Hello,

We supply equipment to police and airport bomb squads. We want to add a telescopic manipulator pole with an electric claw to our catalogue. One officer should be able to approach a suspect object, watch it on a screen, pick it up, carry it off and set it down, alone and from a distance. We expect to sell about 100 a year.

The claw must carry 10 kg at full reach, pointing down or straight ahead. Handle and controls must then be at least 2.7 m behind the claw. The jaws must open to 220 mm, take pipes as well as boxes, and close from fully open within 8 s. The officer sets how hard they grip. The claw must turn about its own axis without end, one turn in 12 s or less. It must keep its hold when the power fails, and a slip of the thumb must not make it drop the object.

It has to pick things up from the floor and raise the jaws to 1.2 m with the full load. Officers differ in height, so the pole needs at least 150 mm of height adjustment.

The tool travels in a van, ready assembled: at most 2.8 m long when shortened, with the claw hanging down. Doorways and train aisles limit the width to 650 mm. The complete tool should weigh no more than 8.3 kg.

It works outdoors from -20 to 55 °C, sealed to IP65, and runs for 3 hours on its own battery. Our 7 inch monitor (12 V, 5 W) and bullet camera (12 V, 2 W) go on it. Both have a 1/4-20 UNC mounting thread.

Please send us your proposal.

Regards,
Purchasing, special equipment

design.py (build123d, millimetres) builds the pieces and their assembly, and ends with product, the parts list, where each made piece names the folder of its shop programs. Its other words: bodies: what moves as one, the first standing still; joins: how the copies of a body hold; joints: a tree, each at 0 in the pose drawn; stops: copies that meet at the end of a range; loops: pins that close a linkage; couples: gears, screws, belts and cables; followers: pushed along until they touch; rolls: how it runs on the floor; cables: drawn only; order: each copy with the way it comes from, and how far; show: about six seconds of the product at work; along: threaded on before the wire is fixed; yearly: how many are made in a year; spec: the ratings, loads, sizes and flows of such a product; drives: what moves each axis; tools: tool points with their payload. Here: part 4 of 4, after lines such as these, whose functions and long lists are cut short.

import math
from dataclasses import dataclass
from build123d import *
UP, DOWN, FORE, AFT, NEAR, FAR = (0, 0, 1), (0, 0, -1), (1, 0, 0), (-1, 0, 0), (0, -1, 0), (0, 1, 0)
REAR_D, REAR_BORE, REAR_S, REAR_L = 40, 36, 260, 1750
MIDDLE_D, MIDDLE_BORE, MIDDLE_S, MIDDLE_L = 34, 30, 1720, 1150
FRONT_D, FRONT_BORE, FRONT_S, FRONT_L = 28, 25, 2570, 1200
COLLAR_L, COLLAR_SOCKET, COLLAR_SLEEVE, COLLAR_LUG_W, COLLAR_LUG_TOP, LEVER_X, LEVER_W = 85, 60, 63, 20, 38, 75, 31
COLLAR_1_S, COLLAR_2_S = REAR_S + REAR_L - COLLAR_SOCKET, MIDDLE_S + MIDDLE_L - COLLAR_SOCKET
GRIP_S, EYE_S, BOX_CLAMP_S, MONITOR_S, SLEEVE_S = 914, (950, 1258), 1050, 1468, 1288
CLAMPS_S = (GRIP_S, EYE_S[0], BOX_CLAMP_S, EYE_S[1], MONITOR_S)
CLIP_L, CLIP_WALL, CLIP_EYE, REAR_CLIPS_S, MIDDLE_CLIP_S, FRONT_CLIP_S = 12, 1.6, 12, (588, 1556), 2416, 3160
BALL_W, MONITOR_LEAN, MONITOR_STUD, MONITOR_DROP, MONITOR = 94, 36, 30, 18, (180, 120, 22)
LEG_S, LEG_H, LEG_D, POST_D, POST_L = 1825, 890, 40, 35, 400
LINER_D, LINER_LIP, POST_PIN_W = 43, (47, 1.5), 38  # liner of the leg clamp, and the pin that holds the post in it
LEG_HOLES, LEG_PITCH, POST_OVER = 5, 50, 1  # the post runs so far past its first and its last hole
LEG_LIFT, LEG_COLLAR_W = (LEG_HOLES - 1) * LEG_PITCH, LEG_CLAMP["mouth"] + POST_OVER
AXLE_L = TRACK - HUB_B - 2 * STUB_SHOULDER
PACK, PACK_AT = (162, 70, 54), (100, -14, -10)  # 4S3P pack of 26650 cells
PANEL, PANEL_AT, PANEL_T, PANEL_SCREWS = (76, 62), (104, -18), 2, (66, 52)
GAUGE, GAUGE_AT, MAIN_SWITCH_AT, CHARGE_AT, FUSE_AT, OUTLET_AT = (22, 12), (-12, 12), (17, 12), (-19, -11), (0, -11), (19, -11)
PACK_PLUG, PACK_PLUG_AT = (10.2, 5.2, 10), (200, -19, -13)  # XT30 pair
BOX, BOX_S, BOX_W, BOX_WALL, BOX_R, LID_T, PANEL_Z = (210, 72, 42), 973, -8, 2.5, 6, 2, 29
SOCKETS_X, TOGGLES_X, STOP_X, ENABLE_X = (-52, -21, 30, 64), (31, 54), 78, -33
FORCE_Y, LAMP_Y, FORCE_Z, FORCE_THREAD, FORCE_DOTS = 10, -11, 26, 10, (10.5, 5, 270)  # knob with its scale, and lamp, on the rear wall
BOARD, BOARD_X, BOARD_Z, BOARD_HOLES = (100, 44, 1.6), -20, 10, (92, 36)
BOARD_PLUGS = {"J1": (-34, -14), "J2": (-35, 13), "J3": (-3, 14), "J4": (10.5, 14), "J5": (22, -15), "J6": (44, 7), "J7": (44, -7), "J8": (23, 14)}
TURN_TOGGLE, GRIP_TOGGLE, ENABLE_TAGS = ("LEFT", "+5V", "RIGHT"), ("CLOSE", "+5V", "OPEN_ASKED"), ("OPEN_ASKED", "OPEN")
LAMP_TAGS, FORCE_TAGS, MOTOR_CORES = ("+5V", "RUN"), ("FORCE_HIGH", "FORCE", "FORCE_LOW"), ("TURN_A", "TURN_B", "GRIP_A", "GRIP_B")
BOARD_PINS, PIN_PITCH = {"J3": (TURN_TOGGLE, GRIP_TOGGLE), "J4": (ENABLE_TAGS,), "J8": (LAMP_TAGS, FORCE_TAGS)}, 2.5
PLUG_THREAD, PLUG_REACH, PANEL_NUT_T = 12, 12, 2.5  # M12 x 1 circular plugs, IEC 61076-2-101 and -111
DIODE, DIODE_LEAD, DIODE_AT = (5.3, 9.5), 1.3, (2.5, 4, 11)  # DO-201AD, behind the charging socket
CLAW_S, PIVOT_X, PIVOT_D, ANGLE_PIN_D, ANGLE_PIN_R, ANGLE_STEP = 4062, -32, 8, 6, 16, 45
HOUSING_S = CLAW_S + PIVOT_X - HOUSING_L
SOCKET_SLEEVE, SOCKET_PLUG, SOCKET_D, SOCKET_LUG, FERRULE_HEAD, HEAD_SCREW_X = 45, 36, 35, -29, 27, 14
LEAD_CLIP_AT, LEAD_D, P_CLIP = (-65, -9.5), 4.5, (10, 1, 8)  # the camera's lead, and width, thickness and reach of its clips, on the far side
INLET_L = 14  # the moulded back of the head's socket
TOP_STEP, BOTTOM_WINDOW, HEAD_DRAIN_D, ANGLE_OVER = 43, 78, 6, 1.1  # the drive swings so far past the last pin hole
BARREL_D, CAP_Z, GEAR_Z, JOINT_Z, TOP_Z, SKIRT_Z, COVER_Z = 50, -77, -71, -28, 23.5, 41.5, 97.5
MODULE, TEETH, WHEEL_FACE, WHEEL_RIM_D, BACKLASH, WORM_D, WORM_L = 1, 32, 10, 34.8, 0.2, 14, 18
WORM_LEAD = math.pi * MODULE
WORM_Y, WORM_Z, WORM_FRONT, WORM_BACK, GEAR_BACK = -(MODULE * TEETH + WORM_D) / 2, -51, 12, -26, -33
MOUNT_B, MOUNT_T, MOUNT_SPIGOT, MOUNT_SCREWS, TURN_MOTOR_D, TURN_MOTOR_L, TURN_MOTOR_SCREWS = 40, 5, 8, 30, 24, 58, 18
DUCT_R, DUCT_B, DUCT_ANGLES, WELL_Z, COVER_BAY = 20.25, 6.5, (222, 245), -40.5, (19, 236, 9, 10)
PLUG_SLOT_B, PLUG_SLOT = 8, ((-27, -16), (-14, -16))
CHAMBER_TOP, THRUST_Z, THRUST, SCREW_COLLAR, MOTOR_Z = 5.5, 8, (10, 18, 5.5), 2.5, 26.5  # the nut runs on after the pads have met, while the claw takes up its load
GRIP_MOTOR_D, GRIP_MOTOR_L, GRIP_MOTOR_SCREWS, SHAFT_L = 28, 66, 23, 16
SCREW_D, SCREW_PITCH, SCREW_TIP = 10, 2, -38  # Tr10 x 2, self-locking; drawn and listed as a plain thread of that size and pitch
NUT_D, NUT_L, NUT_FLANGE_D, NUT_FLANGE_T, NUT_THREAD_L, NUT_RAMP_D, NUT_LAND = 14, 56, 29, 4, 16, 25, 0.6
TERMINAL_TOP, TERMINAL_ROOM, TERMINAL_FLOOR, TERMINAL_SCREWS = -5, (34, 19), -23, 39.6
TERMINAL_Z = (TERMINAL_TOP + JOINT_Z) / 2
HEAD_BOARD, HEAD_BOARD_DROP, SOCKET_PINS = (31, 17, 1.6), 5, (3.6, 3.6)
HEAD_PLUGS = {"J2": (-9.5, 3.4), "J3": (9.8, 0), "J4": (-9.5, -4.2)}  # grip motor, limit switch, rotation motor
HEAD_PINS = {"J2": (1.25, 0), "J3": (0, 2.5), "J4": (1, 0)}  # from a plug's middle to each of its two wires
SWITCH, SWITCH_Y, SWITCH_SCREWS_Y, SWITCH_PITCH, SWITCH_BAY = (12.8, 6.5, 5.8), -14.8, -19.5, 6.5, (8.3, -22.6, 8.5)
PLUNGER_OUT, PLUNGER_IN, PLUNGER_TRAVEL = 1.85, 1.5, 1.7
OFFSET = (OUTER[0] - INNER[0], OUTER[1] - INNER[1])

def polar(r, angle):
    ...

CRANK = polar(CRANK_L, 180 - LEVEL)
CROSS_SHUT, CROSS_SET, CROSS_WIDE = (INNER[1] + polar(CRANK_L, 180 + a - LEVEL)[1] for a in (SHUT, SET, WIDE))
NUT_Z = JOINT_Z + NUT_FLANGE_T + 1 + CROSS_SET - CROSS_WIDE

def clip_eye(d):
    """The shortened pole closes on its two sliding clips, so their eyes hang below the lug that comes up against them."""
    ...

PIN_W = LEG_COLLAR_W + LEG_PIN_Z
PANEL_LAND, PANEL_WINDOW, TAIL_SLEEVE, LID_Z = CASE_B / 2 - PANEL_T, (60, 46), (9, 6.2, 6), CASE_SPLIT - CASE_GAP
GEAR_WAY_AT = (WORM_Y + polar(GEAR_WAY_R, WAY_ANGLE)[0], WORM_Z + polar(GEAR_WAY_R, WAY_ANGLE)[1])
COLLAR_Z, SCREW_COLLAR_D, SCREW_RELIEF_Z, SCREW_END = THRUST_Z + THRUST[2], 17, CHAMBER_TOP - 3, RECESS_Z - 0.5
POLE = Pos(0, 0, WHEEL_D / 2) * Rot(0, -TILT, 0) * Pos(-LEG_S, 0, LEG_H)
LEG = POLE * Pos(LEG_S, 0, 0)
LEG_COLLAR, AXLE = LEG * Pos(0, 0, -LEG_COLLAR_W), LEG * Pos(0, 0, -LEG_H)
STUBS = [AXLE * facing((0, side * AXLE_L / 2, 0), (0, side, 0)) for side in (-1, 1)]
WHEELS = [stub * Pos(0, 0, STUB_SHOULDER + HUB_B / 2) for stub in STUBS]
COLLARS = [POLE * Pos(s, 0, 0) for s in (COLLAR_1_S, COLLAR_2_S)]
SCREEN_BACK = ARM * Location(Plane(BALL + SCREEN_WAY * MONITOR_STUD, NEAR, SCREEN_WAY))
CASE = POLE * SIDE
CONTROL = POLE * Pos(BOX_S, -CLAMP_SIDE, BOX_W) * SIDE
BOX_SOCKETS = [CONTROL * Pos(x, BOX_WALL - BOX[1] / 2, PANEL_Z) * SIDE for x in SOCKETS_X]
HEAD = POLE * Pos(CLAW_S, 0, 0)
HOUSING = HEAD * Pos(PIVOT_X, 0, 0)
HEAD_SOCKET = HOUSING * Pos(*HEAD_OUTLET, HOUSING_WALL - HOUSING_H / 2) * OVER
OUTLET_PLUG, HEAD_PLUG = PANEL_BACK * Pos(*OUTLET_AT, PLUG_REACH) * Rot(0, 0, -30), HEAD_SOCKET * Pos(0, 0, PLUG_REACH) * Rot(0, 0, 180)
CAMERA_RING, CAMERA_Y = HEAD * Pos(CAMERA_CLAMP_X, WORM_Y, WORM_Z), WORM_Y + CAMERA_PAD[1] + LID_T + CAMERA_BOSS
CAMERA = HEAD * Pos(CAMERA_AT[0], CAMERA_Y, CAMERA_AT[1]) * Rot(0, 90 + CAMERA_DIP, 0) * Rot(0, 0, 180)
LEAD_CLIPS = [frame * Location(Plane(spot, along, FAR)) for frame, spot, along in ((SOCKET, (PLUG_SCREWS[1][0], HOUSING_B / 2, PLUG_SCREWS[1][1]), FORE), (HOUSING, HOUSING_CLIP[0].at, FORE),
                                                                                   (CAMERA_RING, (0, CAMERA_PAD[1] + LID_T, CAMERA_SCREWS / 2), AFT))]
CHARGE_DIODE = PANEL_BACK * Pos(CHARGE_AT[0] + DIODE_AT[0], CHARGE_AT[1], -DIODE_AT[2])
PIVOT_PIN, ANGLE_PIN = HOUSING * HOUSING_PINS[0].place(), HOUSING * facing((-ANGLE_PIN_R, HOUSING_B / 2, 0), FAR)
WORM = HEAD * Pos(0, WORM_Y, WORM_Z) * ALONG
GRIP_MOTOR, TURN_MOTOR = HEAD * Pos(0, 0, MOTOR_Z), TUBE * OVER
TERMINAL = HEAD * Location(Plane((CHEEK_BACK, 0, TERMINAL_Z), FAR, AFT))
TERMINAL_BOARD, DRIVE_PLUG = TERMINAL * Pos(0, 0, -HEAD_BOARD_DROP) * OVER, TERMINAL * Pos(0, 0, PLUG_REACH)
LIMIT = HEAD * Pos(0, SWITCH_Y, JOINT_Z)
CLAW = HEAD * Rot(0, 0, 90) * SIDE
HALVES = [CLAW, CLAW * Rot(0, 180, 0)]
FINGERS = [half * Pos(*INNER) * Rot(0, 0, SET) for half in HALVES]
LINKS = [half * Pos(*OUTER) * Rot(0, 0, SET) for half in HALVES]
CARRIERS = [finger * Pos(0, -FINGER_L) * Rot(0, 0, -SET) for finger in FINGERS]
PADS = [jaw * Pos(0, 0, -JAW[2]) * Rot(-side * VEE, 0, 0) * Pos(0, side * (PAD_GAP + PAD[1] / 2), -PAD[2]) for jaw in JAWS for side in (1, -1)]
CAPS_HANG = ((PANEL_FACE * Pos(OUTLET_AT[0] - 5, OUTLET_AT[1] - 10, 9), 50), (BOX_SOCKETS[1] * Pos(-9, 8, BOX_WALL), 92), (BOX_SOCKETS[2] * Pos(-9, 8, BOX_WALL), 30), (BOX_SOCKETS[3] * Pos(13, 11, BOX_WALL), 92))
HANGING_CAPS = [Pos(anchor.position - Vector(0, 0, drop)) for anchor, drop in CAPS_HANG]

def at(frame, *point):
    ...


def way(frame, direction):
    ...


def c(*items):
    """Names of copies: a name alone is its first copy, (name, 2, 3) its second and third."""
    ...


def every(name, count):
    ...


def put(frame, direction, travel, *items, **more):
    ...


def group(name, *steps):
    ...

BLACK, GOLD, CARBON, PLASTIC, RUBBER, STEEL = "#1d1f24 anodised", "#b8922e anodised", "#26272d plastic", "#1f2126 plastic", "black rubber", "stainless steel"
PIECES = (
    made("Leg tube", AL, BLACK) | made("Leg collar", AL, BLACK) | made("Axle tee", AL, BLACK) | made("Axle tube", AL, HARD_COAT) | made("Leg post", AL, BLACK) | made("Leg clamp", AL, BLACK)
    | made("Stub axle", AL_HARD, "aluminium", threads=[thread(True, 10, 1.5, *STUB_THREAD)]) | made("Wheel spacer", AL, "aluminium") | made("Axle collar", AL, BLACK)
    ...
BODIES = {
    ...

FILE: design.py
    "front tube": c("Front tube", every("Front guide ring", 2), "Tip ferrule", "Head socket", ("Clamp screw", 6, 7), "Head housing", every("Housing screw, thread lock", 5), "Head thumb screw", every("Lead clip", 2),
                    "Lead clip nut", "Buffer", "Pivot pin", "Pivot clip", "Head inlet", ("Socket nut", 2), "Motor angle plug"),
    "front clip": c("Front cable clip"),
    "angle pin": c("Angle pin"),
    "drive": c("Screw housing", "Gear housing", "Bearing cap", "Spindle seal", every("Tie screw", 4), every("Housing dowel", 2), every("Spindle bearing outer", 2), "Worm front bearing outer", "Worm rear bearing outer",
               "Motor mount", every("Mount screw", 4), "Rotation motor", every("Motor screw", 6), "Motor tube", "Tube seal", "Motor tube cap", "Limit switch", every("Switch screw", 2), every("Guide dowel", 2),
               "Terminal lid", every("Terminal lid screw", 2), "Drive socket", ("Socket nut", 6), "Head board", "Drive plug", "Needle bearing", every("Thrust bearing", 2), "Motor flange", every("Flange screw", 4), "Grip motor", "Motor cover",
               "Camera clamp", "Camera clamp screw", "Camera bracket", ("Housing screw, thread lock", 6, 7), ("Lead clip", 3), "Camera", "Camera window", "Camera screw"),
    "worm": c("Worm shaft", "Worm", "Worm pin", "Worm ring", "Worm front bearing inner", "Worm rear bearing inner", "Worm set screw", "Rotation motor shaft"),
    "lead screw": c("Lead screw", every("Thrust bearing shaft washer", 2), "Grip motor shaft"),
    "plunger": c("Limit switch plunger"),
    "rod": c("Lead nut", "Pull rod", "Swivel bearing shaft washer", "Rod nut"),
    "claw": c("Spindle", every("Spindle bearing inner", 2), every("Key", 2), "Worm wheel", "Retaining ring", "Needle bearing shaft washer", "Rod seal", "Rod bush", "Claw hub", every("Claw plate", 2), every("Claw plate screw", 4), "Claw thumb screw", every("Link spacer", 4),
              every("Base pin", 4), every("Pin clip", 4)),
    "crosshead": c("Crosshead", every("Stem bush", 2), "Thrust washer", "Swivel bearing"),
}
JOINS = [(*c("Leg tube", "Leg collar"), "clamp"), (*c("Leg tube", "Axle tee"), "clamp"), (*c("Leg clamp", "Leg clamp liner"), "glue"), (*c("Leg clamp liner", "Rear tube"), "clamp"),
         (*c("Camera clamp", "Motor tube"), "clamp"), (*c("Charge diode", "Charge socket"), "solder"),
         (*c("Rear lock collar", "Rear tube"), "clamp"), (*c("Front lock collar", "Middle tube"), "clamp"), (*c("Rear tube", "Tail ferrule"), "glue"), (*c(("Middle guide ring", 3), "Middle tube"), "glue"), (*c("Front tube", "Tip ferrule"), "glue"),
         (*c("Front tube", "Head socket"), "clamp"), (*c("Grip sleeve", "Rear tube"), "press"), *((name, "Rear tube-1", "clamp") for name in c(every("Pole clamp", 5), every("Rear cable clip", 2))),
         (*c("Foam pad", "Battery lid"), "glue"), (*c("Charge gauge", "Battery panel"), "glue"), (*c("Buffer", "Head housing"), "glue"),
         (*c("Pack socket", "Battery case"), "glue"), (*c("Pack plug", "Pack socket"), "press"), (*c("Head board", "Drive socket"), "solder"), (*c("Rod bush", "Spindle"), "press"),
         (*c("Worm pin", "Worm"), "press"), (*c("Worm front bearing outer", "Gear housing"), "press"),
         (*c("Worm rear bearing inner", "Worm shaft"), "press"), *((name, "Wheel centre-1", "press") for name in c(("Wheel bearing outer", 1, 2))),
         *((name, "Wheel centre-2", "press") for name in c(("Wheel bearing outer", 3, 4)))]
JOINTS, LOOPS = [], []


def joint(name, kind, on, moves, frame, point, axis, **more):
    JOINTS.append({"name": name, "type": kind, "on": on, "moves": moves, "at": at(frame, *point), "axis": way(frame, axis), **more})


MIDDLE_FREE, FRONT_FREE = COLLAR_2_S - COLLAR_1_S - COLLAR_L - CLIP_L, HOUSING_S - SOCKET_SLEEVE - COLLAR_2_S - COLLAR_L - CLIP_L
MIDDLE_RUN, FRONT_RUN = COLLAR_2_S - CLIP_L / 2 - MIDDLE_CLIP_S, HOUSING_S - SOCKET_SLEEVE - CLIP_L / 2 - FRONT_CLIP_S
PIN_OUT, GRIP_SHUT, GRIP_WIDE = 62, round(CROSS_SET - CROSS_SHUT, 3), round(CROSS_SET - CROSS_WIDE, 3)
ORIGIN = (0, 0, 0)
for name, place in zip(("near wheel", "far wheel"), WHEELS):
    joint(name, "hinge", "axle", name, Pos(place.position), ORIGIN, FAR)
joint("pole tilt", "hinge", "axle", "leg", AXLE, ORIGIN, FAR, range=[0, 42], holds_by="hand")
joint("leg pin", "slide", "leg", "leg pin", LEG, (0, 0, -PIN_W), NEAR, range=[0, PIN_OUT], comes_out=True)
joint("leg height", "slide", "leg", "post", LEG, (0, 0, -PIN_W), UP, range=[-POST_OVER, LEG_LIFT + POST_OVER], after={"leg pin": PIN_OUT}, holds_by=c("Leg pin", "Leg post"))
joint("post pin", "slide", "post", "post pin", LEG, (0, 0, -POST_PIN_W), FAR, range=[0, PIN_OUT], comes_out=True)
joint("leg release", "slide", "post", "pole", LEG, (0, 0, -POST_PIN_W), UP, range=[0, POST_L], after={"post pin": PIN_OUT}, comes_out=True, holds_by=c(("Leg pin", 2), "Leg clamp"))
joint("middle extension", "slide", "pole", "middle tube", COLLARS[0], (LEVER_X, 0, 0), FORE, range=[-MIDDLE_FREE, 0], after={"middle clip": MIDDLE_RUN}, holds_by=c("Rear lock collar", "Middle tube"))
joint("front extension", "slide", "middle tube", "front tube", COLLARS[1], (LEVER_X, 0, 0), FORE, range=[-FRONT_FREE, 0], after={"front clip": FRONT_RUN}, holds_by=c("Front lock collar", "Front tube"))
joint("middle clip", "slide", "middle tube", "middle clip", POLE, (MIDDLE_CLIP_S, 0, 0), FORE, range=[MIDDLE_RUN - MIDDLE_FREE, MIDDLE_RUN], holds_by=c("Middle cable clip", "Middle tube"))
joint("front clip", "slide", "front tube", "front clip", POLE, (FRONT_CLIP_S, 0, 0), FORE, range=[FRONT_RUN - FRONT_FREE, FRONT_RUN], holds_by=c("Front cable clip", "Front tube"))
joint("angle pin", "slide", "front tube", "angle pin", HOUSING, (-ANGLE_PIN_R, 0, 0), FAR, range=[0, PIN_OUT], comes_out=True)
joint("claw angle", "hinge", "front tube", "drive", HOUSING, ORIGIN, NEAR, range=[0, 2 * ANGLE_STEP + ANGLE_OVER], after={"angle pin": PIN_OUT}, holds_by=c("Angle pin", "Screw housing"))
joint("claw rotation", "hinge", "drive", "claw", HEAD, (0, 0, WORM_Z), UP)
joint("worm", "hinge", "drive", "worm", WORM, ORIGIN, UP)
joint("grip", "slide", "drive", "rod", HEAD, (0, 0, NUT_Z - NUT_L / 2), DOWN, range=[GRIP_SHUT, GRIP_WIDE])
joint("lead screw", "hinge", "drive", "lead screw", HEAD, (0, 0, COLLAR_Z), UP)
joint("plunger", "slide", "drive", "plunger", LIMIT, (0, 0, SWITCH[2] / 2), NEAR, range=[0, PLUNGER_TRAVEL])
joint("crosshead", "slide", "claw", "crosshead", HEAD, (0, 0, CROSS_SET), DOWN, range=[GRIP_SHUT, GRIP_WIDE])
LOOPS.append({"between": ["rod", "crosshead"], "at": at(HEAD, 0, 0, CROSS_SET), "axis": way(HEAD, UP)})
for k, side in enumerate(("far", "near"), 1):
    two = (2 * k - 1, 2 * k)
    finger, link, jaw = (f"{side} {name}" for name in ("finger", "link", "jaw"))
    BODIES[finger] = c(*((name, *two) for name in ("Finger plate", "Finger bush", "Brace screw", "Finger pin")), ("Pin clip", *(n + 4 for n in two)), ("Finger brace", k), ("Crank roller", k))
    BODIES[link] = c(("Finger link", k), ("Link bush", *two))
    BODIES[jaw] = c(*((name, k) for name in ("Jaw carrier", "Carrier bush", "Carrier dowel", "Jaw", "Jaw thumb screw")), ("Jaw pad", *two))
    joint(finger, "hinge", "claw", finger, FINGERS[k - 1], ORIGIN, UP)
    joint(link, "hinge", "claw", link, LINKS[k - 1], ORIGIN, UP)
    joint(jaw, "hinge", finger, jaw, CARRIERS[k - 1], ORIGIN, UP)
    LOOPS += [{"between": ["crosshead", finger], "type": "slot", "at": at(FINGERS[k - 1], *CRANK), "axis": way(CLAW, UP), "along": way(CLAW, FORE)},
              {"between": [link, jaw], "at": at(CARRIERS[k - 1], *OFFSET), "axis": way(CLAW, UP)}]
    JOINS += [(f"Stub axle-{k}", "Axle tube-1", "glue"), (f"Axle collar-{k}", "Axle tube-1", "glue"), (f"Tee bush-{k}", "Axle tee-1", "press"), (f"Post guide ring-{k}", "Leg post-1", "glue"),
              (f"Middle guide ring-{k}", "Middle tube-1", "glue"), (f"Front guide ring-{k}", "Front tube-1", "glue"), ("Shoulder strap-1", f"Strap link-{k}", "sew"),
              (f"Housing dowel-{k}", "Gear housing-1", "press"), (f"Guide dowel-{k}", "Screw housing-1", "press"), (f"Spindle bearing inner-{k}", "Spindle-1", "press"),
              (f"Carrier bush-{k}", f"Jaw carrier-{k}", "press"), (f"Carrier dowel-{k}", f"Jaw carrier-{k}", "press"), (f"Stem bush-{k}", "Crosshead-1", "press"),
              *((f"Jaw pad-{n}", f"Jaw-{k}", "glue") for n in two), *((f"Finger bush-{n}", f"Finger plate-{n}", "press") for n in two), *((f"Link bush-{n}", f"Finger link-{k}", "press") for n in two)]


def bearings(name, *numbers):
    return (name + " inner", *numbers), (name + " outer", *numbers)


def wheel_steps(k):
    stub = STUBS[k - 1]
    return [put(stub, UP, AXLE_L / 2, ("Axle collar", k)), put(stub, UP, 40, ("Stub axle", k)),
            {"group": f"wheel {k}", "steps": [{"put": c(("Wheel centre", k), ("Tyre", k))}, put(stub, DOWN, 20, *bearings("Wheel bearing", 2 * k - 1)), put(stub, UP, 40, ("Wheel spacer", k)),
                                              put(stub, UP, 20, *bearings("Wheel bearing", 2 * k))]},
            put(stub, UP, 60, f"@wheel {k}"), put(stub, UP, 25, ("Wheel nut", k))]


def finger_steps(k):
    half, (a, b) = HALVES[k - 1], (2 * k - 1, 2 * k)
    return [group(f"link {k}", ("Finger link", k), put(half, UP, 15, ("Link bush", a, b))),
            group(f"upper plate {k}", ("Finger plate", b), put(half, UP, 15, ("Finger bush", b))),
            group(f"jaw {k}", ("Jaw carrier", k), put(half, UP, 25, ("Carrier bush", k)), put(half, FAR, 30, f"@link {k}"), put(half, UP, 25, ("Carrier dowel", k)),
                  put(half, AFT, 20, ("Jaw", k)), put(half, FORE, 30, ("Jaw thumb screw", k)), put(half, AFT, 10, ("Jaw pad", a, b))),
            group(f"finger {k}", ("Finger plate", a), put(half, UP, 15, ("Finger bush", a)), put(half, UP, 20, ("Finger brace", k)), put(half, DOWN, 15, ("Brace screw", a)), put(half, UP, 30, f"@jaw {k}"),
                  put(half, UP, 30, f"@upper plate {k}"), put(half, UP, 15, ("Brace screw", b)), put(half, UP, 35, ("Finger pin", b)), put(FINGERS[k - 1], AFT, 12, ("Pin clip", b + 4)))]


def claw_steps(k):
    half, (a, b) = HALVES[k - 1], (2 * k - 1, 2 * k)
    return [put(half, FORE, 90, f"@finger {k}"), put(half, FORE, 25, ("Link spacer", a, b)), put(half, UP, 40, ("Base pin", a, b)), put(half, AFT, 12, ("Pin clip", a, b))]


def crank_steps(k):
    return [put(FINGERS[k - 1], UP, 35, ("Finger pin", 2 * k - 1)), put(FINGERS[k - 1], AFT, 12, ("Pin clip", 2 * k + 3))]


ORDER = [
    {"put": c("Axle tube")}, group("tee", "Axle tee", put(AXLE, NEAR, 15, "Tee bush"), put(AXLE, FAR, 15, ("Tee bush", 2))), put(AXLE, FAR, AXLE_L / 2 + 40, "@tee"), *wheel_steps(1), *wheel_steps(2),
    put(LEG, UP, 110, "Leg tube"), put(LEG, NEAR, 25, every("Tee screw", 2)),
    group("post", "Leg post", put(LEG, DOWN, 130, "Post guide ring"), put(LEG, DOWN, 25, ("Post guide ring", 2))), put(LEG, UP, POST_L, "@post"),
    put(LEG, UP, 140, "Leg collar"), put(LEG, NEAR, 25, every("Leg collar screw", 2)), put(LEG, FAR, 30, ("Lock lever", 3)), put(LEG, NEAR, PIN_OUT, "Leg pin"),
    group("leg clamp", "Leg clamp", put(POLE, AFT, 65, "Leg clamp liner"), put(LEG, AFT, 30, ("Lock lever", 4))), put(LEG, UP, 70, "@leg clamp"), put(LEG, FAR, PIN_OUT, ("Leg pin", 2)),
    put(POLE, AFT, 250, "Rear tube"), put(LEG, NEAR, 25, every("Leg clamp screw", 2)),
    *(put(POLE, AFT, s - REAR_S + 80, name) for s, name in sorted([*((s, ("Pole clamp", k)) for k, s in enumerate(CLAMPS_S, 1)), *((s, ("Rear cable clip", k)) for k, s in enumerate(REAR_CLIPS_S, 1)), (SLEEVE_S, ("Grip sleeve", 1))], reverse=True)),
    put(POLE, FAR, 25, every("Clamp screw", 5)), put(POLE, AFT, 70, "Tail ferrule"),
    group("middle tube", "Middle tube", put(POLE, AFT, 320, ("Middle guide ring", 2)), put(POLE, AFT, 130, ("Middle guide ring", 3)), put(POLE, AFT, 40, "Middle guide ring")), put(POLE, FORE, 320, "@middle tube"),
    put(POLE, FORE, 950, "Rear lock collar"), put(POLE, FAR, 30, "Lock lever", every("Lock collar screw", 2)), put(POLE, FORE, 480, "Middle cable clip"),
    group("front tube", "Front tube", put(POLE, AFT, 330, ("Front guide ring", 2)), put(POLE, AFT, 40, "Front guide ring")), put(POLE, FORE, 330, "@front tube"),
    put(POLE, FORE, 990, "Front lock collar"), put(POLE, FAR, 30, ("Lock lever", 2), ("Lock collar screw", 3, 4)), put(POLE, FORE, 640, "Front cable clip"), put(POLE, FORE, 60, "Tip ferrule"),

    put(CONTROL, UP, 20, "Control box"), put(CONTROL, UP, 45, every("Box screw seal", 2)), put(CONTROL, UP, 55, every("Box screw", 2)),
    {"put": c("Supply socket", "Motor socket", every("Video socket", 2)), "path": [way(CONTROL, (0, 14, 0)), way(CONTROL, (0, 0, 30))]}, put(POLE, DOWN, 15, "Socket nut", ("Outlet nut", 3, 4, 5)),
    put(CONTROL, UP, 45, "Driver board"), put(CONTROL, UP, 45, every("Board screw", 4)),
    {"put": c(every("Toggle switch", 2)), "path": [way(CONTROL, (0, -17, 0)), way(CONTROL, (0, 0, 30))]}, put(POLE, UP, 20, every("Toggle boot", 2)), put(POLE, UP, 35, "Stop button", "Enable button"),
    {"put": c("Stop button nut", ("Socket nut", 4)), "path": [way(CONTROL, (0, -25, 0)), way(CONTROL, (0, 0, 30))]},
    put(POLE, AFT, 25, "Force knob", "Grip lamp"), {"put": c("Force knob nut", ("Socket nut", 5)), "path": [way(CONTROL, (16, 0, 0)), way(CONTROL, (0, 0, 30))]},
    put(CONTROL, UP, 10, "Control gasket"), put(CONTROL, UP, 10, "Control lid"), put(CONTROL, UP, 15, every("Control lid screw", 6)), put(POLE, DOWN, 15, "Supply plug", "Motor plug", every("Video plug", 2)),

    group("panel", "Battery panel", put(CASE, DOWN, 20, "Charge socket", "Supply outlet", "Main switch"), put(CASE, UP, 25, ("Outlet nut", 1, 2), ("Toggle boot", 3), "Fuse holder", "Charge gauge"),
          put(CASE, DOWN, 25, ("Socket nut", 3), "Charge diode")),
    group("battery lid", "Battery lid", put(CASE, UP, 20, "Foam pad")),
    group("battery box", "Battery case", put(CASE, UP, 10, "Panel gasket"), put(CASE, UP, 30, "@panel"), put(CASE, UP, 15, every("Panel screw", 4)),
          {"put": c("Pack socket"), "path": [way(CASE, (0, 0, 12)), way(CASE, (0, -12, 0)), way(CASE, (0, 0, -45))]}, put(CASE, DOWN, 70, "Battery pack"), put(CASE, DOWN, 30, "Pack plug"), put(CASE, DOWN, 20, "Battery gasket"),
          put(CASE, DOWN, 20, "@battery lid"), put(CASE, DOWN, 25, every("Battery lid screw", 8))),
    put(POLE, AFT, 70, "@battery box"), put(CASE, UP, 25, "Tail sleeve"), put(CASE, UP, 40, "Tail screw"), put(CASE, UP, 15, "Supply angle plug", "Dust cap"),

    group("spindle", "Spindle", put(HEAD, DOWN, 25, "Rod seal"), put(HEAD, DOWN, 15, "Rod bush"), put(HEAD, UP, 50, *bearings("Spindle bearing", 1)), put(HEAD, FORE, 10, "Key"), put(HEAD, UP, 40, "Worm wheel"),
          put(HEAD, UP, 20, *bearings("Spindle bearing", 2)), put(HEAD, UP, 10, "Retaining ring"), put(HEAD, UP, 10, "Needle bearing", "Needle bearing shaft washer")),
    group("bearing cap", "Bearing cap", put(HEAD, DOWN, 10, "Spindle seal")),
    group("worm", "Worm shaft", put(WORM, DOWN, 15, *bearings("Worm rear bearing", 1)), put(WORM, DOWN, 10, "Worm ring"), put(WORM, UP, 40, "Worm"), put(WORM, FORE, 15, "Worm pin")),
    group("rotation motor", "Motor mount", {"put": c("Rotation motor", "Rotation motor shaft"), "from": way(WORM, DOWN), "travel": 30}, put(WORM, UP, 15, ("Motor screw", 1, 2)), put(WORM, UP, 20, "@worm"),
          put(WORM, FORE, 12, "Worm set screw")),
    group("rod", "Lead nut", put(HEAD, DOWN, 15, "Pull rod")),
    group("screw housing", "Screw housing", put(HEAD, DOWN, 50, every("Guide dowel", 2)), put(HEAD, UP, 25, "Thrust bearing", "Thrust bearing shaft washer")),
    group("grip motor", "Motor flange", put(HEAD, UP, 40, "Grip motor", "Grip motor shaft"), put(HEAD, DOWN, 15, ("Motor screw", 3, 4, 5, 6))),
    group("terminal lid", "Terminal lid", put(TERMINAL, DOWN, 20, "Drive socket"), put(TERMINAL, UP, 15, ("Socket nut", 6)), put(TERMINAL, DOWN, 10, "Head board")),
    *finger_steps(1), *finger_steps(2),
    group("crosshead", "Crosshead", put(HEAD, UP, 15, "Stem bush"), put(HEAD, DOWN, 15, ("Stem bush", 2)), put(CLAW, UP, 25, every("Crank roller", 2))),
    group("claw", "Claw hub", put(CLAW, DOWN, 10, "Claw plate"), put(CLAW, UP, 10, ("Claw plate", 2)), put(CLAW, UP, 15, ("Claw plate screw", 1, 2)), put(CLAW, DOWN, 15, ("Claw plate screw", 3, 4)),
          *claw_steps(1), put(CLAW, AFT, 90, "@crosshead"), *crank_steps(1), *claw_steps(2), *crank_steps(2)),
    group("camera clamp", "Camera clamp", put(HEAD, FAR, 10, "Camera bracket"), put(HEAD, FAR, 10, ("Lead clip", 3)), put(HEAD, FAR, 15, ("Housing screw, thread lock", 6, 7))),
    group("drive", "Gear housing", put(WORM, DOWN, 60, *bearings("Worm front bearing", 1)), put(HEAD, DOWN, 50, "@spindle"), put(HEAD, DOWN, 45, "@bearing cap"),
          put(WORM, DOWN, 55, "@rotation motor", lead=WORM_LEAD, at=at(WORM, *ORIGIN)), put(WORM, DOWN, 20, every("Mount screw", 4)), put(WORM, DOWN, 70, "Motor tube"), put(WORM, DOWN, 45, "@camera clamp"), put(HEAD, NEAR, 20, "Camera clamp screw"),
          put(WORM, DOWN, 10, "Tube seal"), put(WORM, DOWN, 30, "Motor tube cap"), put(HEAD, UP, 15, every("Housing dowel", 2)), put(HEAD, UP, 15, "Limit switch", "Limit switch plunger"),
          put(HEAD, UP, 20, every("Switch screw", 2)), put(HEAD, UP, 140, "@rod"), put(HEAD, UP, 45, "@screw housing"), put(HEAD, DOWN, 60, every("Tie screw", 4)),
          put(HEAD, UP, 70, "Lead screw"), put(HEAD, UP, 15, ("Thrust bearing", 2), ("Thrust bearing shaft washer", 2)), put(HEAD, UP, 25, "@grip motor"), put(HEAD, UP, 80, "Motor cover"),
          put(HEAD, UP, 30, every("Flange screw", 4)), put(HEAD, AFT, 20, "@terminal lid"), put(HEAD, AFT, 15, every("Terminal lid screw", 2)),
          put(HEAD, NEAR, 10, ("Key", 2)), put(HEAD, DOWN, 55, "Thrust washer"), put(HEAD, DOWN, 100, "@claw"), put(CLAW, UP, 40, "Claw thumb screw"), put(HEAD, DOWN, 25, "Swivel bearing", "Swivel bearing shaft washer"), put(HEAD, DOWN, 20, "Rod nut"),
          put(HEAD, FAR, 20, "Camera", "Camera window"), put(HEAD, NEAR, 15, "Camera screw")),
    group("head", "Head housing", {"put": c("Head inlet"), "path": [way(HEAD, (0, 0, 14)), way(HEAD, (-80, 0, 0))]}, put(HEAD, DOWN, 15, ("Socket nut", 2)), put(HEAD, DOWN, 10, "Buffer"),
          put(HEAD, AFT, 45, "Head socket"), put(HEAD, NEAR, 15, ("Housing screw, thread lock", 1, 2)), put(HEAD, FAR, 10, every("Lead clip", 2)), put(HEAD, FAR, 15, ("Housing screw, thread lock", 3, 4, 5)),
          put(HEAD, NEAR, 12, "Lead clip nut"), put(HEAD, FORE, 60, "@drive"), put(HEAD, NEAR, 60, "Pivot pin"), put(PIVOT_PIN, AFT, 15, "Pivot clip"),
          put(HEAD, FAR, PIN_OUT, "Angle pin"), {"put": c("Drive plug"), "path": [way(HEAD, (-8, 0, 0)), way(HEAD, (0, 0, 50))]}),
    put(POLE, FORE, 85, "@head"), put(POLE, UP, 25, "Head thumb screw"), put(POLE, NEAR, 25, ("Clamp screw", 6, 7)), put(POLE, DOWN, 15, "Motor angle plug"),
    put(POLE, UP, 15, "Hand grip", "Monitor arm"), *(put(POLE, UP, 15, ("Eye bolt", k), ("Strap link", k)) for k in (1, 2)), put(SCREEN_BACK, UP, 15, "Monitor", "Monitor screen"),
    {"put": c("Shoulder strap"), "in_place": "threaded"}, put(Pos(), NEAR, 30, ("Dust cap", 2, 3, 4, 5)),
]


def cable(d, finish, *runs):
    """A cable through runs (body, frame, point, point, ...); it leaves each end straight toward the next point."""
    spots = [(body, Vector(at(frame, *p))) for body, frame, *points in runs for p in points]
    legs = [(b - a).normalized() for (_, a), (_, b) in zip(spots, spots[1:])]
    ways = [(a + b).normalized() for a, b in zip(legs[:1] + legs, legs + legs[-1:])]
    return {"d": d, "finish": finish, "through": [[body, list(spot), [round(v, 4) for v in heading]] for (body, spot), heading in zip(spots, ways)]}

def from_plug(k):
    return "pole", BOX_SOCKETS[k], (0, 0, PLUG_REACH + 28), (0, 0, PLUG_REACH + 38)


def through_eye(body, s, d, y):
    return body, POLE, (s - CLIP_L, y, clip_eye(d)), (s + CLIP_L, y, clip_eye(d))


def through_clip(body, k, heading):
    return body, LEAD_CLIPS[k], *((side * heading * P_CLIP[0], P_CLIP[2], LEAD_D / 2 + P_CLIP[1]) for side in (-1, 1))


def round_barrel(r, *spots):
    return "drive", HEAD, *((*polar(r, angle), z) for angle, z in spots)


def from_head_board(name, k, lift):
    """One wire of a pair, from its plug on the head board through the slot in the terminal box."""
    x, y = (middle + k * pin for middle, pin in zip(HEAD_PLUGS[name], HEAD_PINS[name]))
    return ("drive", TERMINAL_BOARD, (x, y, HEAD_BOARD[2]), (x, y, 14)), ("drive", HEAD, *((TERMINAL_FLOOR + along, PLUG_SLOT[0][1] + 1.5 + 0.7 * k, TERMINAL_Z + 3 + lift) for along in (-3, 2)))


def along_motor(frame, d, length, start, end):
    """From an angle at the motor's face, round its case, to the tag at another."""
    r = d / 2 + 1
    spots = [(r, start + (end - start) * k / 4, length * (0.25 + 0.15 * k)) for k in range(5)] + [(r, end, length - 2), (r - 3, end, length + 1.8), (d / 3 + 0.25, end, length + 1.8)]
    return "drive", frame, *((*polar(r, angle), z) for r, angle, z in spots)


def on_board(name, along=0):
    x, y = BOARD_PLUGS[name]
    return (BOARD_X + x + along, y, BOARD_Z + 14), (BOARD_X + x + along, y, BOARD_Z + BOARD[2])


def on_pin(name, tags, k):
    """The pin of a plug to which tag k of a switch is wired."""
    groups = BOARD_PINS[name]
    pin = sum(map(len, groups[:groups.index(tags)])) + k
    return on_board(name, PIN_PITCH * (pin - (sum(map(len, groups)) - 1) / 2))


def inside_socket(k):
    return (SOCKETS_X[k], BOX_WALL + 7 - BOX[1] / 2, PANEL_Z), (SOCKETS_X[k], BOX_WALL + 10 - BOX[1] / 2, PANEL_Z)


def behind_panel(place, x, y, deep):
    return PANEL_AT[0] + place[0] + x, PANEL_AT[1] + place[1] + y, PANEL_LAND - deep


RED, GREY, PACK_END = "red plastic", "grey plastic", PACK_AT[0] + PACK[0] / 2
# Rails: BAT, 12.8 V 10 A from the pack, by its plug, the 10 A fuse, the main switch and the supply cable (2 x 1 mm2) to J1 of the driver board; the gauge hangs behind the switch.
#   The charging socket (14.6 V, 2 A) feeds the pack through a diode and the fuse, and so is dead without its charger.
#   MOTOR, 12.8 V 4.7 A peak, is BAT behind the stop button (J2, three ways against the two of J1), which cuts both drives; their screw and worm hold the load without power.
#   VIDEO, 12.8 V 0.6 A, is BAT behind a 1.1 A fuse and a filter; LOGIC, 5 V 20 mA, comes from U3, and never leaves the control box.
# Grip motor: gate driver U1 and bridge Q2 to Q5. The force knob (J8) sets their limit between 0.8 and 3.1 A; in opening it is 1.8 A at most, of which the tightest grip needs 1.4 to let go.
#   That pushes the spindle down with 1,040 N, 0.45 of the lower bearing's C0.
# Rotation motor: bridge U2, limited to 1.6 A. Both by J5, the head cable and the coiled lead (4 x 0.5 mm2), and the head board.
# Stall cut-off, in all four directions: 0.3 s at the grip's limit, or a mean of over 0.6 A in the rotation motor (some 3 s at its limit), stops both motors and lights the lamp (J8), until the toggle is let go.
# Inputs: the toggles for rotation and grip (J3); the command to open runs through the enable button (J4).
# The limit switch lies in the grip motor's own lead; a diode on the head board lets the claw close past it.
# Camera: J6 and the camera cable; monitor: J7 and the monitor cable; both screened, with supply and video.
CABLES = [
    # supply, head, camera and monitor cables
    cable(5, RUBBER, ("pole", OUTLET_PLUG, (22, 0, 11), (36, 0, 11)), ("pole", POLE, (205, -55, -76), (293, -40, -89), (420, -20, -73), (525, -4, -32)), through_eye("pole", REAR_CLIPS_S[0], REAR_D, 0),
          ("pole", POLE, (634, -6, -42), (662, -16, -108), (692, -26, -190), (746, -36, -240), (812, -44, -247), (868, -50, -198), (910, -55, -130)), ("pole", BOX_SOCKETS[0], *from_plug(0)[:1:-1])),
    cable(5, RUBBER, from_plug(1), ("pole", POLE, (950, -56, -135), (964, -60, -182), (1012, -62, -203), (1097, -50, -180), (1173, -42, -198), (1246, -36, -203), (1333, -28, -177), (1411, -20, -112), (1488, -10, -45)),
          through_eye("pole", REAR_CLIPS_S[1], REAR_D, -2.8), ("pole", POLE, (1663, -16, -34), (1788, -34, -69), (1888, -34, -90), (1995, -24, -92), (2102, -14, -73)), ("middle tube", POLE, (2243, -6, -42)),
          through_eye("middle clip", MIDDLE_CLIP_S, MIDDLE_D, -2.8), ("middle tube", POLE, (2535, -4, -36), (2730, -4, -41), (2835, -4, -38), (2937, -4, -35)), through_eye("front clip", FRONT_CLIP_S, FRONT_D, -2.8),
          ("front tube", POLE, (3335, -6, -39), (3485, -8, -57), (3641, -10, -63), (3730, -10, -66), (3772, -10, -52)), ("front tube", HEAD_PLUG, (32, 0, 11), (22, 0, 11))),
    # the camera's lead runs along the far side of the head housing, and crosses to the drive in a loop at the pivot
    cable(LEAD_D, RUBBER, from_plug(3), ("pole", POLE, (1046, -52, -130), (1097, -42, -172), (1173, -35, -191), (1246, -29, -196), (1333, -21, -170), (1411, -13, -106), (1488, -3, -42)),
          through_eye("pole", REAR_CLIPS_S[1], REAR_D, 2.8), ("pole", POLE, (1665, -8, -30), (1788, -33, -50), (1888, -32, -60), (1984, -16, -60), (2110, -6, -55)), ("middle tube", POLE, (2247, 1, -37)),
          through_eye("middle clip", MIDDLE_CLIP_S, MIDDLE_D, 2.8), ("middle tube", POLE, (2535, 3, -35), (2730, 3, -37), (2835, 3, -36), (2937, 3, -34)), through_eye("front clip", FRONT_CLIP_S, FRONT_D, 2.8),
          ("front tube", POLE, (3337, 3, -37), (3489, 5, -50), (3641, 12, -56), (3730, 22, -40)), through_clip("front tube", 0, 1), through_clip("front tube", 1, 1),
          ("front tube", HOUSING, (-24, 28, -19), (-7, 24, -36)), ("drive", HEAD, (-56, 17, -54), (-100, 11, -47)), through_clip("drive", 2, 1), ("drive", HEAD, (-182, 14, -29), (-197, CAMERA_Y, -24.5)),
          ("drive", CAMERA, (18, 0, -13), (15, 0, -13))),
    cable(4.5, RUBBER, from_plug(2), ("pole", POLE, (984, -48, -132), (948, -42, -192), (934, -38, -250), (967, -36, -303), (1054, -36, -336), (1112, -38, -319), (1183, -42, -271), (1239, -48, -200), (1318, -48, -112), (1362, -44, -22)),
          ("pole", SCREEN_BACK, *((40, -MONITOR_DROP - MONITOR[1] / 2 - k, 12) for k in (16, 0)))),
    # in the head: the inlet's lead, coiled for the swing of the drive; from the head board two wires each to the grip motor, the rotation motor and the limit switch
    cable(5, RUBBER, ("front tube", HEAD_SOCKET, (0, 0, -INLET_L), (0, 0, -INLET_L - 2)), ("front tube", HOUSING, (-192, -9, 6), *((-183 + 4.5 * k, *polar(13, 105 - 60 * k)) for k in range(17)), (-96, -4, -11), (-83, 0, -13)),
          ("drive", DRIVE_PLUG, (0, 0, 34), (0, 0, 28))),
    *(cable(1.2, finish, *from_head_board("J2", k, 2), round_barrel(DUCT_R + 0.7 * k, (227, -4), (234, 8), (236, MOTOR_Z - 2)), round_barrel(18, (236 - 2.5 * k, MOTOR_Z + 4.5)), round_barrel(15.2, (236 - 2.5 * k, MOTOR_Z + 8.5)),
            along_motor(GRIP_MOTOR, GRIP_MOTOR_D, GRIP_MOTOR_L, 236 - 2.5 * k, end)) for k, end, finish in ((1, 180, RED), (-1, 360, RUBBER))),
    *(cable(1.2, finish, *from_head_board("J4", k, -2), round_barrel(DUCT_R - 0.7 * k, (225, -19), (227, JOINT_Z - 3)),
            ("drive", HEAD, *((x, GEAR_WAY_AT[0] - 0.8 + 0.65 * k, GEAR_WAY_AT[1] + drop) for x, drop in ((-18, -0.5), (-24, -1.6), (GEAR_BACK, -2), (GEAR_BACK - MOUNT_T - MOUNT_SPIGOT, -2)))),
            along_motor(TURN_MOTOR, TURN_MOTOR_D, TURN_MOTOR_L, 205 - 3 * k, end)) for k, end, finish in ((1, 180, RED), (-1, 360, RUBBER))),
    *(cable(1.2, GREY, *from_head_board("J3", k, 0), round_barrel(DUCT_R - 0.7 * k, (229, -15), (234, -21)), ("drive", LIMIT, (-9, -3 + k, SWITCH[2] / 2 + 0.5), (-SWITCH[0] / 2, -3 + k, SWITCH[2] / 2))) for k in (1, -1)),
    # in the control box
    *(cable(3, GREY, ("pole", CONTROL, *inside_socket(k), *via, *on_board(name))) for k, name, via in ((0, "J1", []), (1, "J5", [(-13, -17, 30)]), (2, "J7", []), (3, "J6", [(50, -8, 29), (31, 4, 29)]))),
    cable(3, RED, ("pole", CONTROL, (STOP_X, BOX[1] / 2 - 26, PANEL_Z), (STOP_X, BOX[1] / 2 - 29, PANEL_Z), (60, -3, 35), (-10, -2, 36), (-45, 5, 34), *on_board("J2"))),
    *(cable(1.2, GREY, ("pole", CONTROL, *((x + 4.7 * (k - 1), BOX[1] / 2 - BOX_WALL - deep, PANEL_Z) for deep in (14, 16)), (x - 12, 9 - 1.5 * k, z), (-10, 9 - 1.5 * k, z), *on_pin("J3", tags, k)))
      for x, z, tags in zip(TOGGLES_X, (29.5, 32.5), (GRIP_TOGGLE, TURN_TOGGLE)) for k in range(3)),
    *(cable(1.2, GREY, ("pole", CONTROL, *((ENABLE_X + 4 * k - 2, BOX[1] / 2 - deep, PANEL_Z) for deep in (16, 18)), (-25, 13 + 2 * k, 36), (-14, 13 + 2 * k, 35), *on_pin("J4", ENABLE_TAGS, k))) for k in range(2)),
    *(cable(1.2, GREY, ("pole", CONTROL, *((deep + more - BOX[0] / 2, y + 2 * k - len(tags) + 1, FORCE_Z) for more in (0, 5)), *((x, lane + 1.4 * k, z) for x, z in ((-70, 35), (-55, 39), (-30, 39.5), (-12, 38.5), (-3, 33))), *on_pin("J8", tags, k)))
      for y, deep, lane, tags in ((FORCE_Y, 14, 7, FORCE_TAGS), (LAMP_Y, 16, 3.5, LAMP_TAGS)) for k in range(len(tags))),
    # in the battery box: pack, its plug and socket, fuse, main switch, outlet, and back
    *(cable(1.8, finish, ("pole", CASE, (PACK_END, PACK_PLUG_AT[1] - 14 + k, -31), (PACK_END + 5, PACK_PLUG_AT[1] - 13 + k, -31), (PACK_PLUG_AT[0] - 6 - k, PACK_PLUG_AT[1] - 5, -31),
                         *((PACK_PLUG_AT[0] - k, PACK_PLUG_AT[1], PACK_PLUG_AT[2] - drop) for drop in (12, 0.8 * PACK_PLUG[2])))) for k, finish in ((-2.5, RED), (2.5, RUBBER))),
    *(cable(1.8, finish, ("pole", CASE, *((PACK_PLUG_AT[0] - k, PACK_PLUG_AT[1], PACK_PLUG_AT[2] + PACK_PLUG[2] + rise) for rise in (0, 6)), (PACK_END + 13, y + 4, 18), (PACK_END + 1, y, 26), (150, y, 26), *rest)) for k, y, finish, rest in (
        (-2.5, -38, RED, [behind_panel(FUSE_AT, 16, -9, 15), behind_panel(FUSE_AT, 4.5, -2.7, 15)]), (2.5, -33, RUBBER, [behind_panel(OUTLET_AT, 10, -2, 13), behind_panel(OUTLET_AT, 2, -2, 7)]))),
    cable(1.8, RED, ("pole", CASE, behind_panel(FUSE_AT, 0, 5.2, 15), behind_panel(FUSE_AT, 2, 11, 17), behind_panel(MAIN_SWITCH_AT, -6, -5, 18), behind_panel(MAIN_SWITCH_AT, -4.7, 0, 14))),
    cable(1.8, RED, ("pole", CASE, behind_panel(MAIN_SWITCH_AT, 0, 0, 14), behind_panel(MAIN_SWITCH_AT, 1, -6, 18), behind_panel(OUTLET_AT, 0, 7, 14), behind_panel(OUTLET_AT, 0, 2, 7))),
    cable(1.4, RED, ("pole", CASE, behind_panel(FUSE_AT, -5.2, 0, 15), behind_panel(FUSE_AT, -8.5, 6, 17), behind_panel(CHARGE_AT, 8, 16, 17)), ("pole", CHARGE_DIODE, *((0, DIODE_AT[1] + DIODE[1] + 2, -deep) for deep in (4, DIODE_LEAD / 2)))),
    cable(1.4, RUBBER, ("pole", CASE, behind_panel(OUTLET_AT, -2, -2, 7), behind_panel(OUTLET_AT, -7, -6, 12), behind_panel(FUSE_AT, 0, -9, 12), behind_panel(CHARGE_AT, 7, -6, 12), behind_panel(CHARGE_AT, 0, -2, 7))),
    cable(1, RED, ("pole", CASE, behind_panel(MAIN_SWITCH_AT, 0, 1, 14), behind_panel(MAIN_SWITCH_AT, -6, 4, 18), behind_panel(GAUGE_AT, 12, 2, 15), behind_panel(GAUGE_AT, 8, 2, 10))),
    cable(1, RUBBER, ("pole", CASE, behind_panel(CHARGE_AT, -2.5, 0, 7), behind_panel(CHARGE_AT, -3, 6, 13), behind_panel(GAUGE_AT, -9.5, -8, 14), behind_panel(GAUGE_AT, -7, -3, 10))),
    cable(1, STEEL, ("pole", CAPS_HANG[0][0], (1, 2, -9), (0.5, 1, -4)), ("pole", HANGING_CAPS[0], (0, 0, CAPS_HANG[0][1] - 6), (0, 0, 12), (0, 0, 6))),
    *(cable(1, STEEL, ("pole", cap, (0, 0, drop), (0, 0, 6))) for cap, (_, drop) in zip(HANGING_CAPS[1:], CAPS_HANG[1:])),
]

product = {
    "name": "Telescopic bomb disposal manipulator",
    "yearly": 100,
    "pieces": PIECES,
    "bodies": BODIES,
    "joins": JOINS,
    "joints": JOINTS,
    "loops": LOOPS,
    "couples": [{"follows": "worm", "drive": "claw rotation", "ratio": -TEETH, "between": c("Worm", "Worm wheel")},
                {"follows": "lead screw", "drive": "grip", "ratio": 360 / SCREW_PITCH, "between": c("Lead screw", "Lead nut")}],
    "followers": [{"joint": "plunger", "between": c("Limit switch plunger", "Lead nut"), "toward": -1}],
    "stops": [{"joint": "leg height", "at": -POST_OVER, "between": c("Leg clamp", "Leg collar")}, {"joint": "leg height", "at": LEG_LIFT + POST_OVER, "between": c("Post guide ring", "Leg collar")},
              {"joint": "middle extension", "at": 0, "between": c(("Middle guide ring", 2), "Rear lock collar")}, {"joint": "front extension", "at": 0, "between": c(("Front guide ring", 2), "Front lock collar")},
              {"joint": "claw angle", "at": 0, "between": c("Motor tube cap", "Buffer")}, {"joint": "claw angle", "at": 2 * ANGLE_STEP + ANGLE_OVER, "between": c("Motor cover", "Head housing")}],
    "drives": [{"joint": "claw rotation", "by": c("Rotation motor", "Rotation motor shaft"), "rated": 1.8, "peak": 6.5, "speed": 36},
               {"joint": "grip", "by": c("Grip motor", "Grip motor shaft"), "rated": 940, "peak": 1850, "speed": 3.7}],
    "tools": [{"on": "Jaw pad-1", "at": at(PADS[0], *ORIGIN), "payload_kg": 10}],
    "rolls": {"along": [1, 0, 0], "wheels": [["near wheel", "Tyre-1"], ["far wheel", "Tyre-2"]]},
    "cables": CABLES,
    "order": ORDER,
    "show": [{"move": {"middle extension": -320, "front extension": -240, "angle pin": PIN_OUT, "leg pin": PIN_OUT}, "seconds": 0.8},
             {"move": {"middle extension": 0, "front extension": 0, "claw angle": ANGLE_STEP, "leg height": LEG_PITCH}, "seconds": 1},
             {"move": {"angle pin": 0, "leg pin": 0, "pole tilt": 22, "grip": GRIP_WIDE}, "seconds": 1}, {"move": {"roll": 400, "pole tilt": 39, "claw rotation": 90}, "seconds": 1.5},
             {"move": {"grip": 2}, "seconds": 1}, {"move": {"roll": 0, "pole tilt": 12, "claw rotation": 270}, "seconds": 1.5}],
    "spec": {"grams": 8300, "volts": 12.8, "watts": 33, "run_hours": 3, "ip": 65, "use": "outdoor", "celsius": [-20, 55],
             "loads": [{"on": "Claw hub-1", "newtons": 98, "way": [0, 0, -1]}, {"joint": "grip", "newtons": 1850}, {"joint": "claw rotation", "newton_metres": 6.5},
                       {"on": "Hand grip-1", "newtons": 300, "way": way(POLE, DOWN)}, {"on": "Battery case-1", "newtons": 150, "way": way(POLE, DOWN), "at": at(POLE, 95, 0, 39)}]},
}
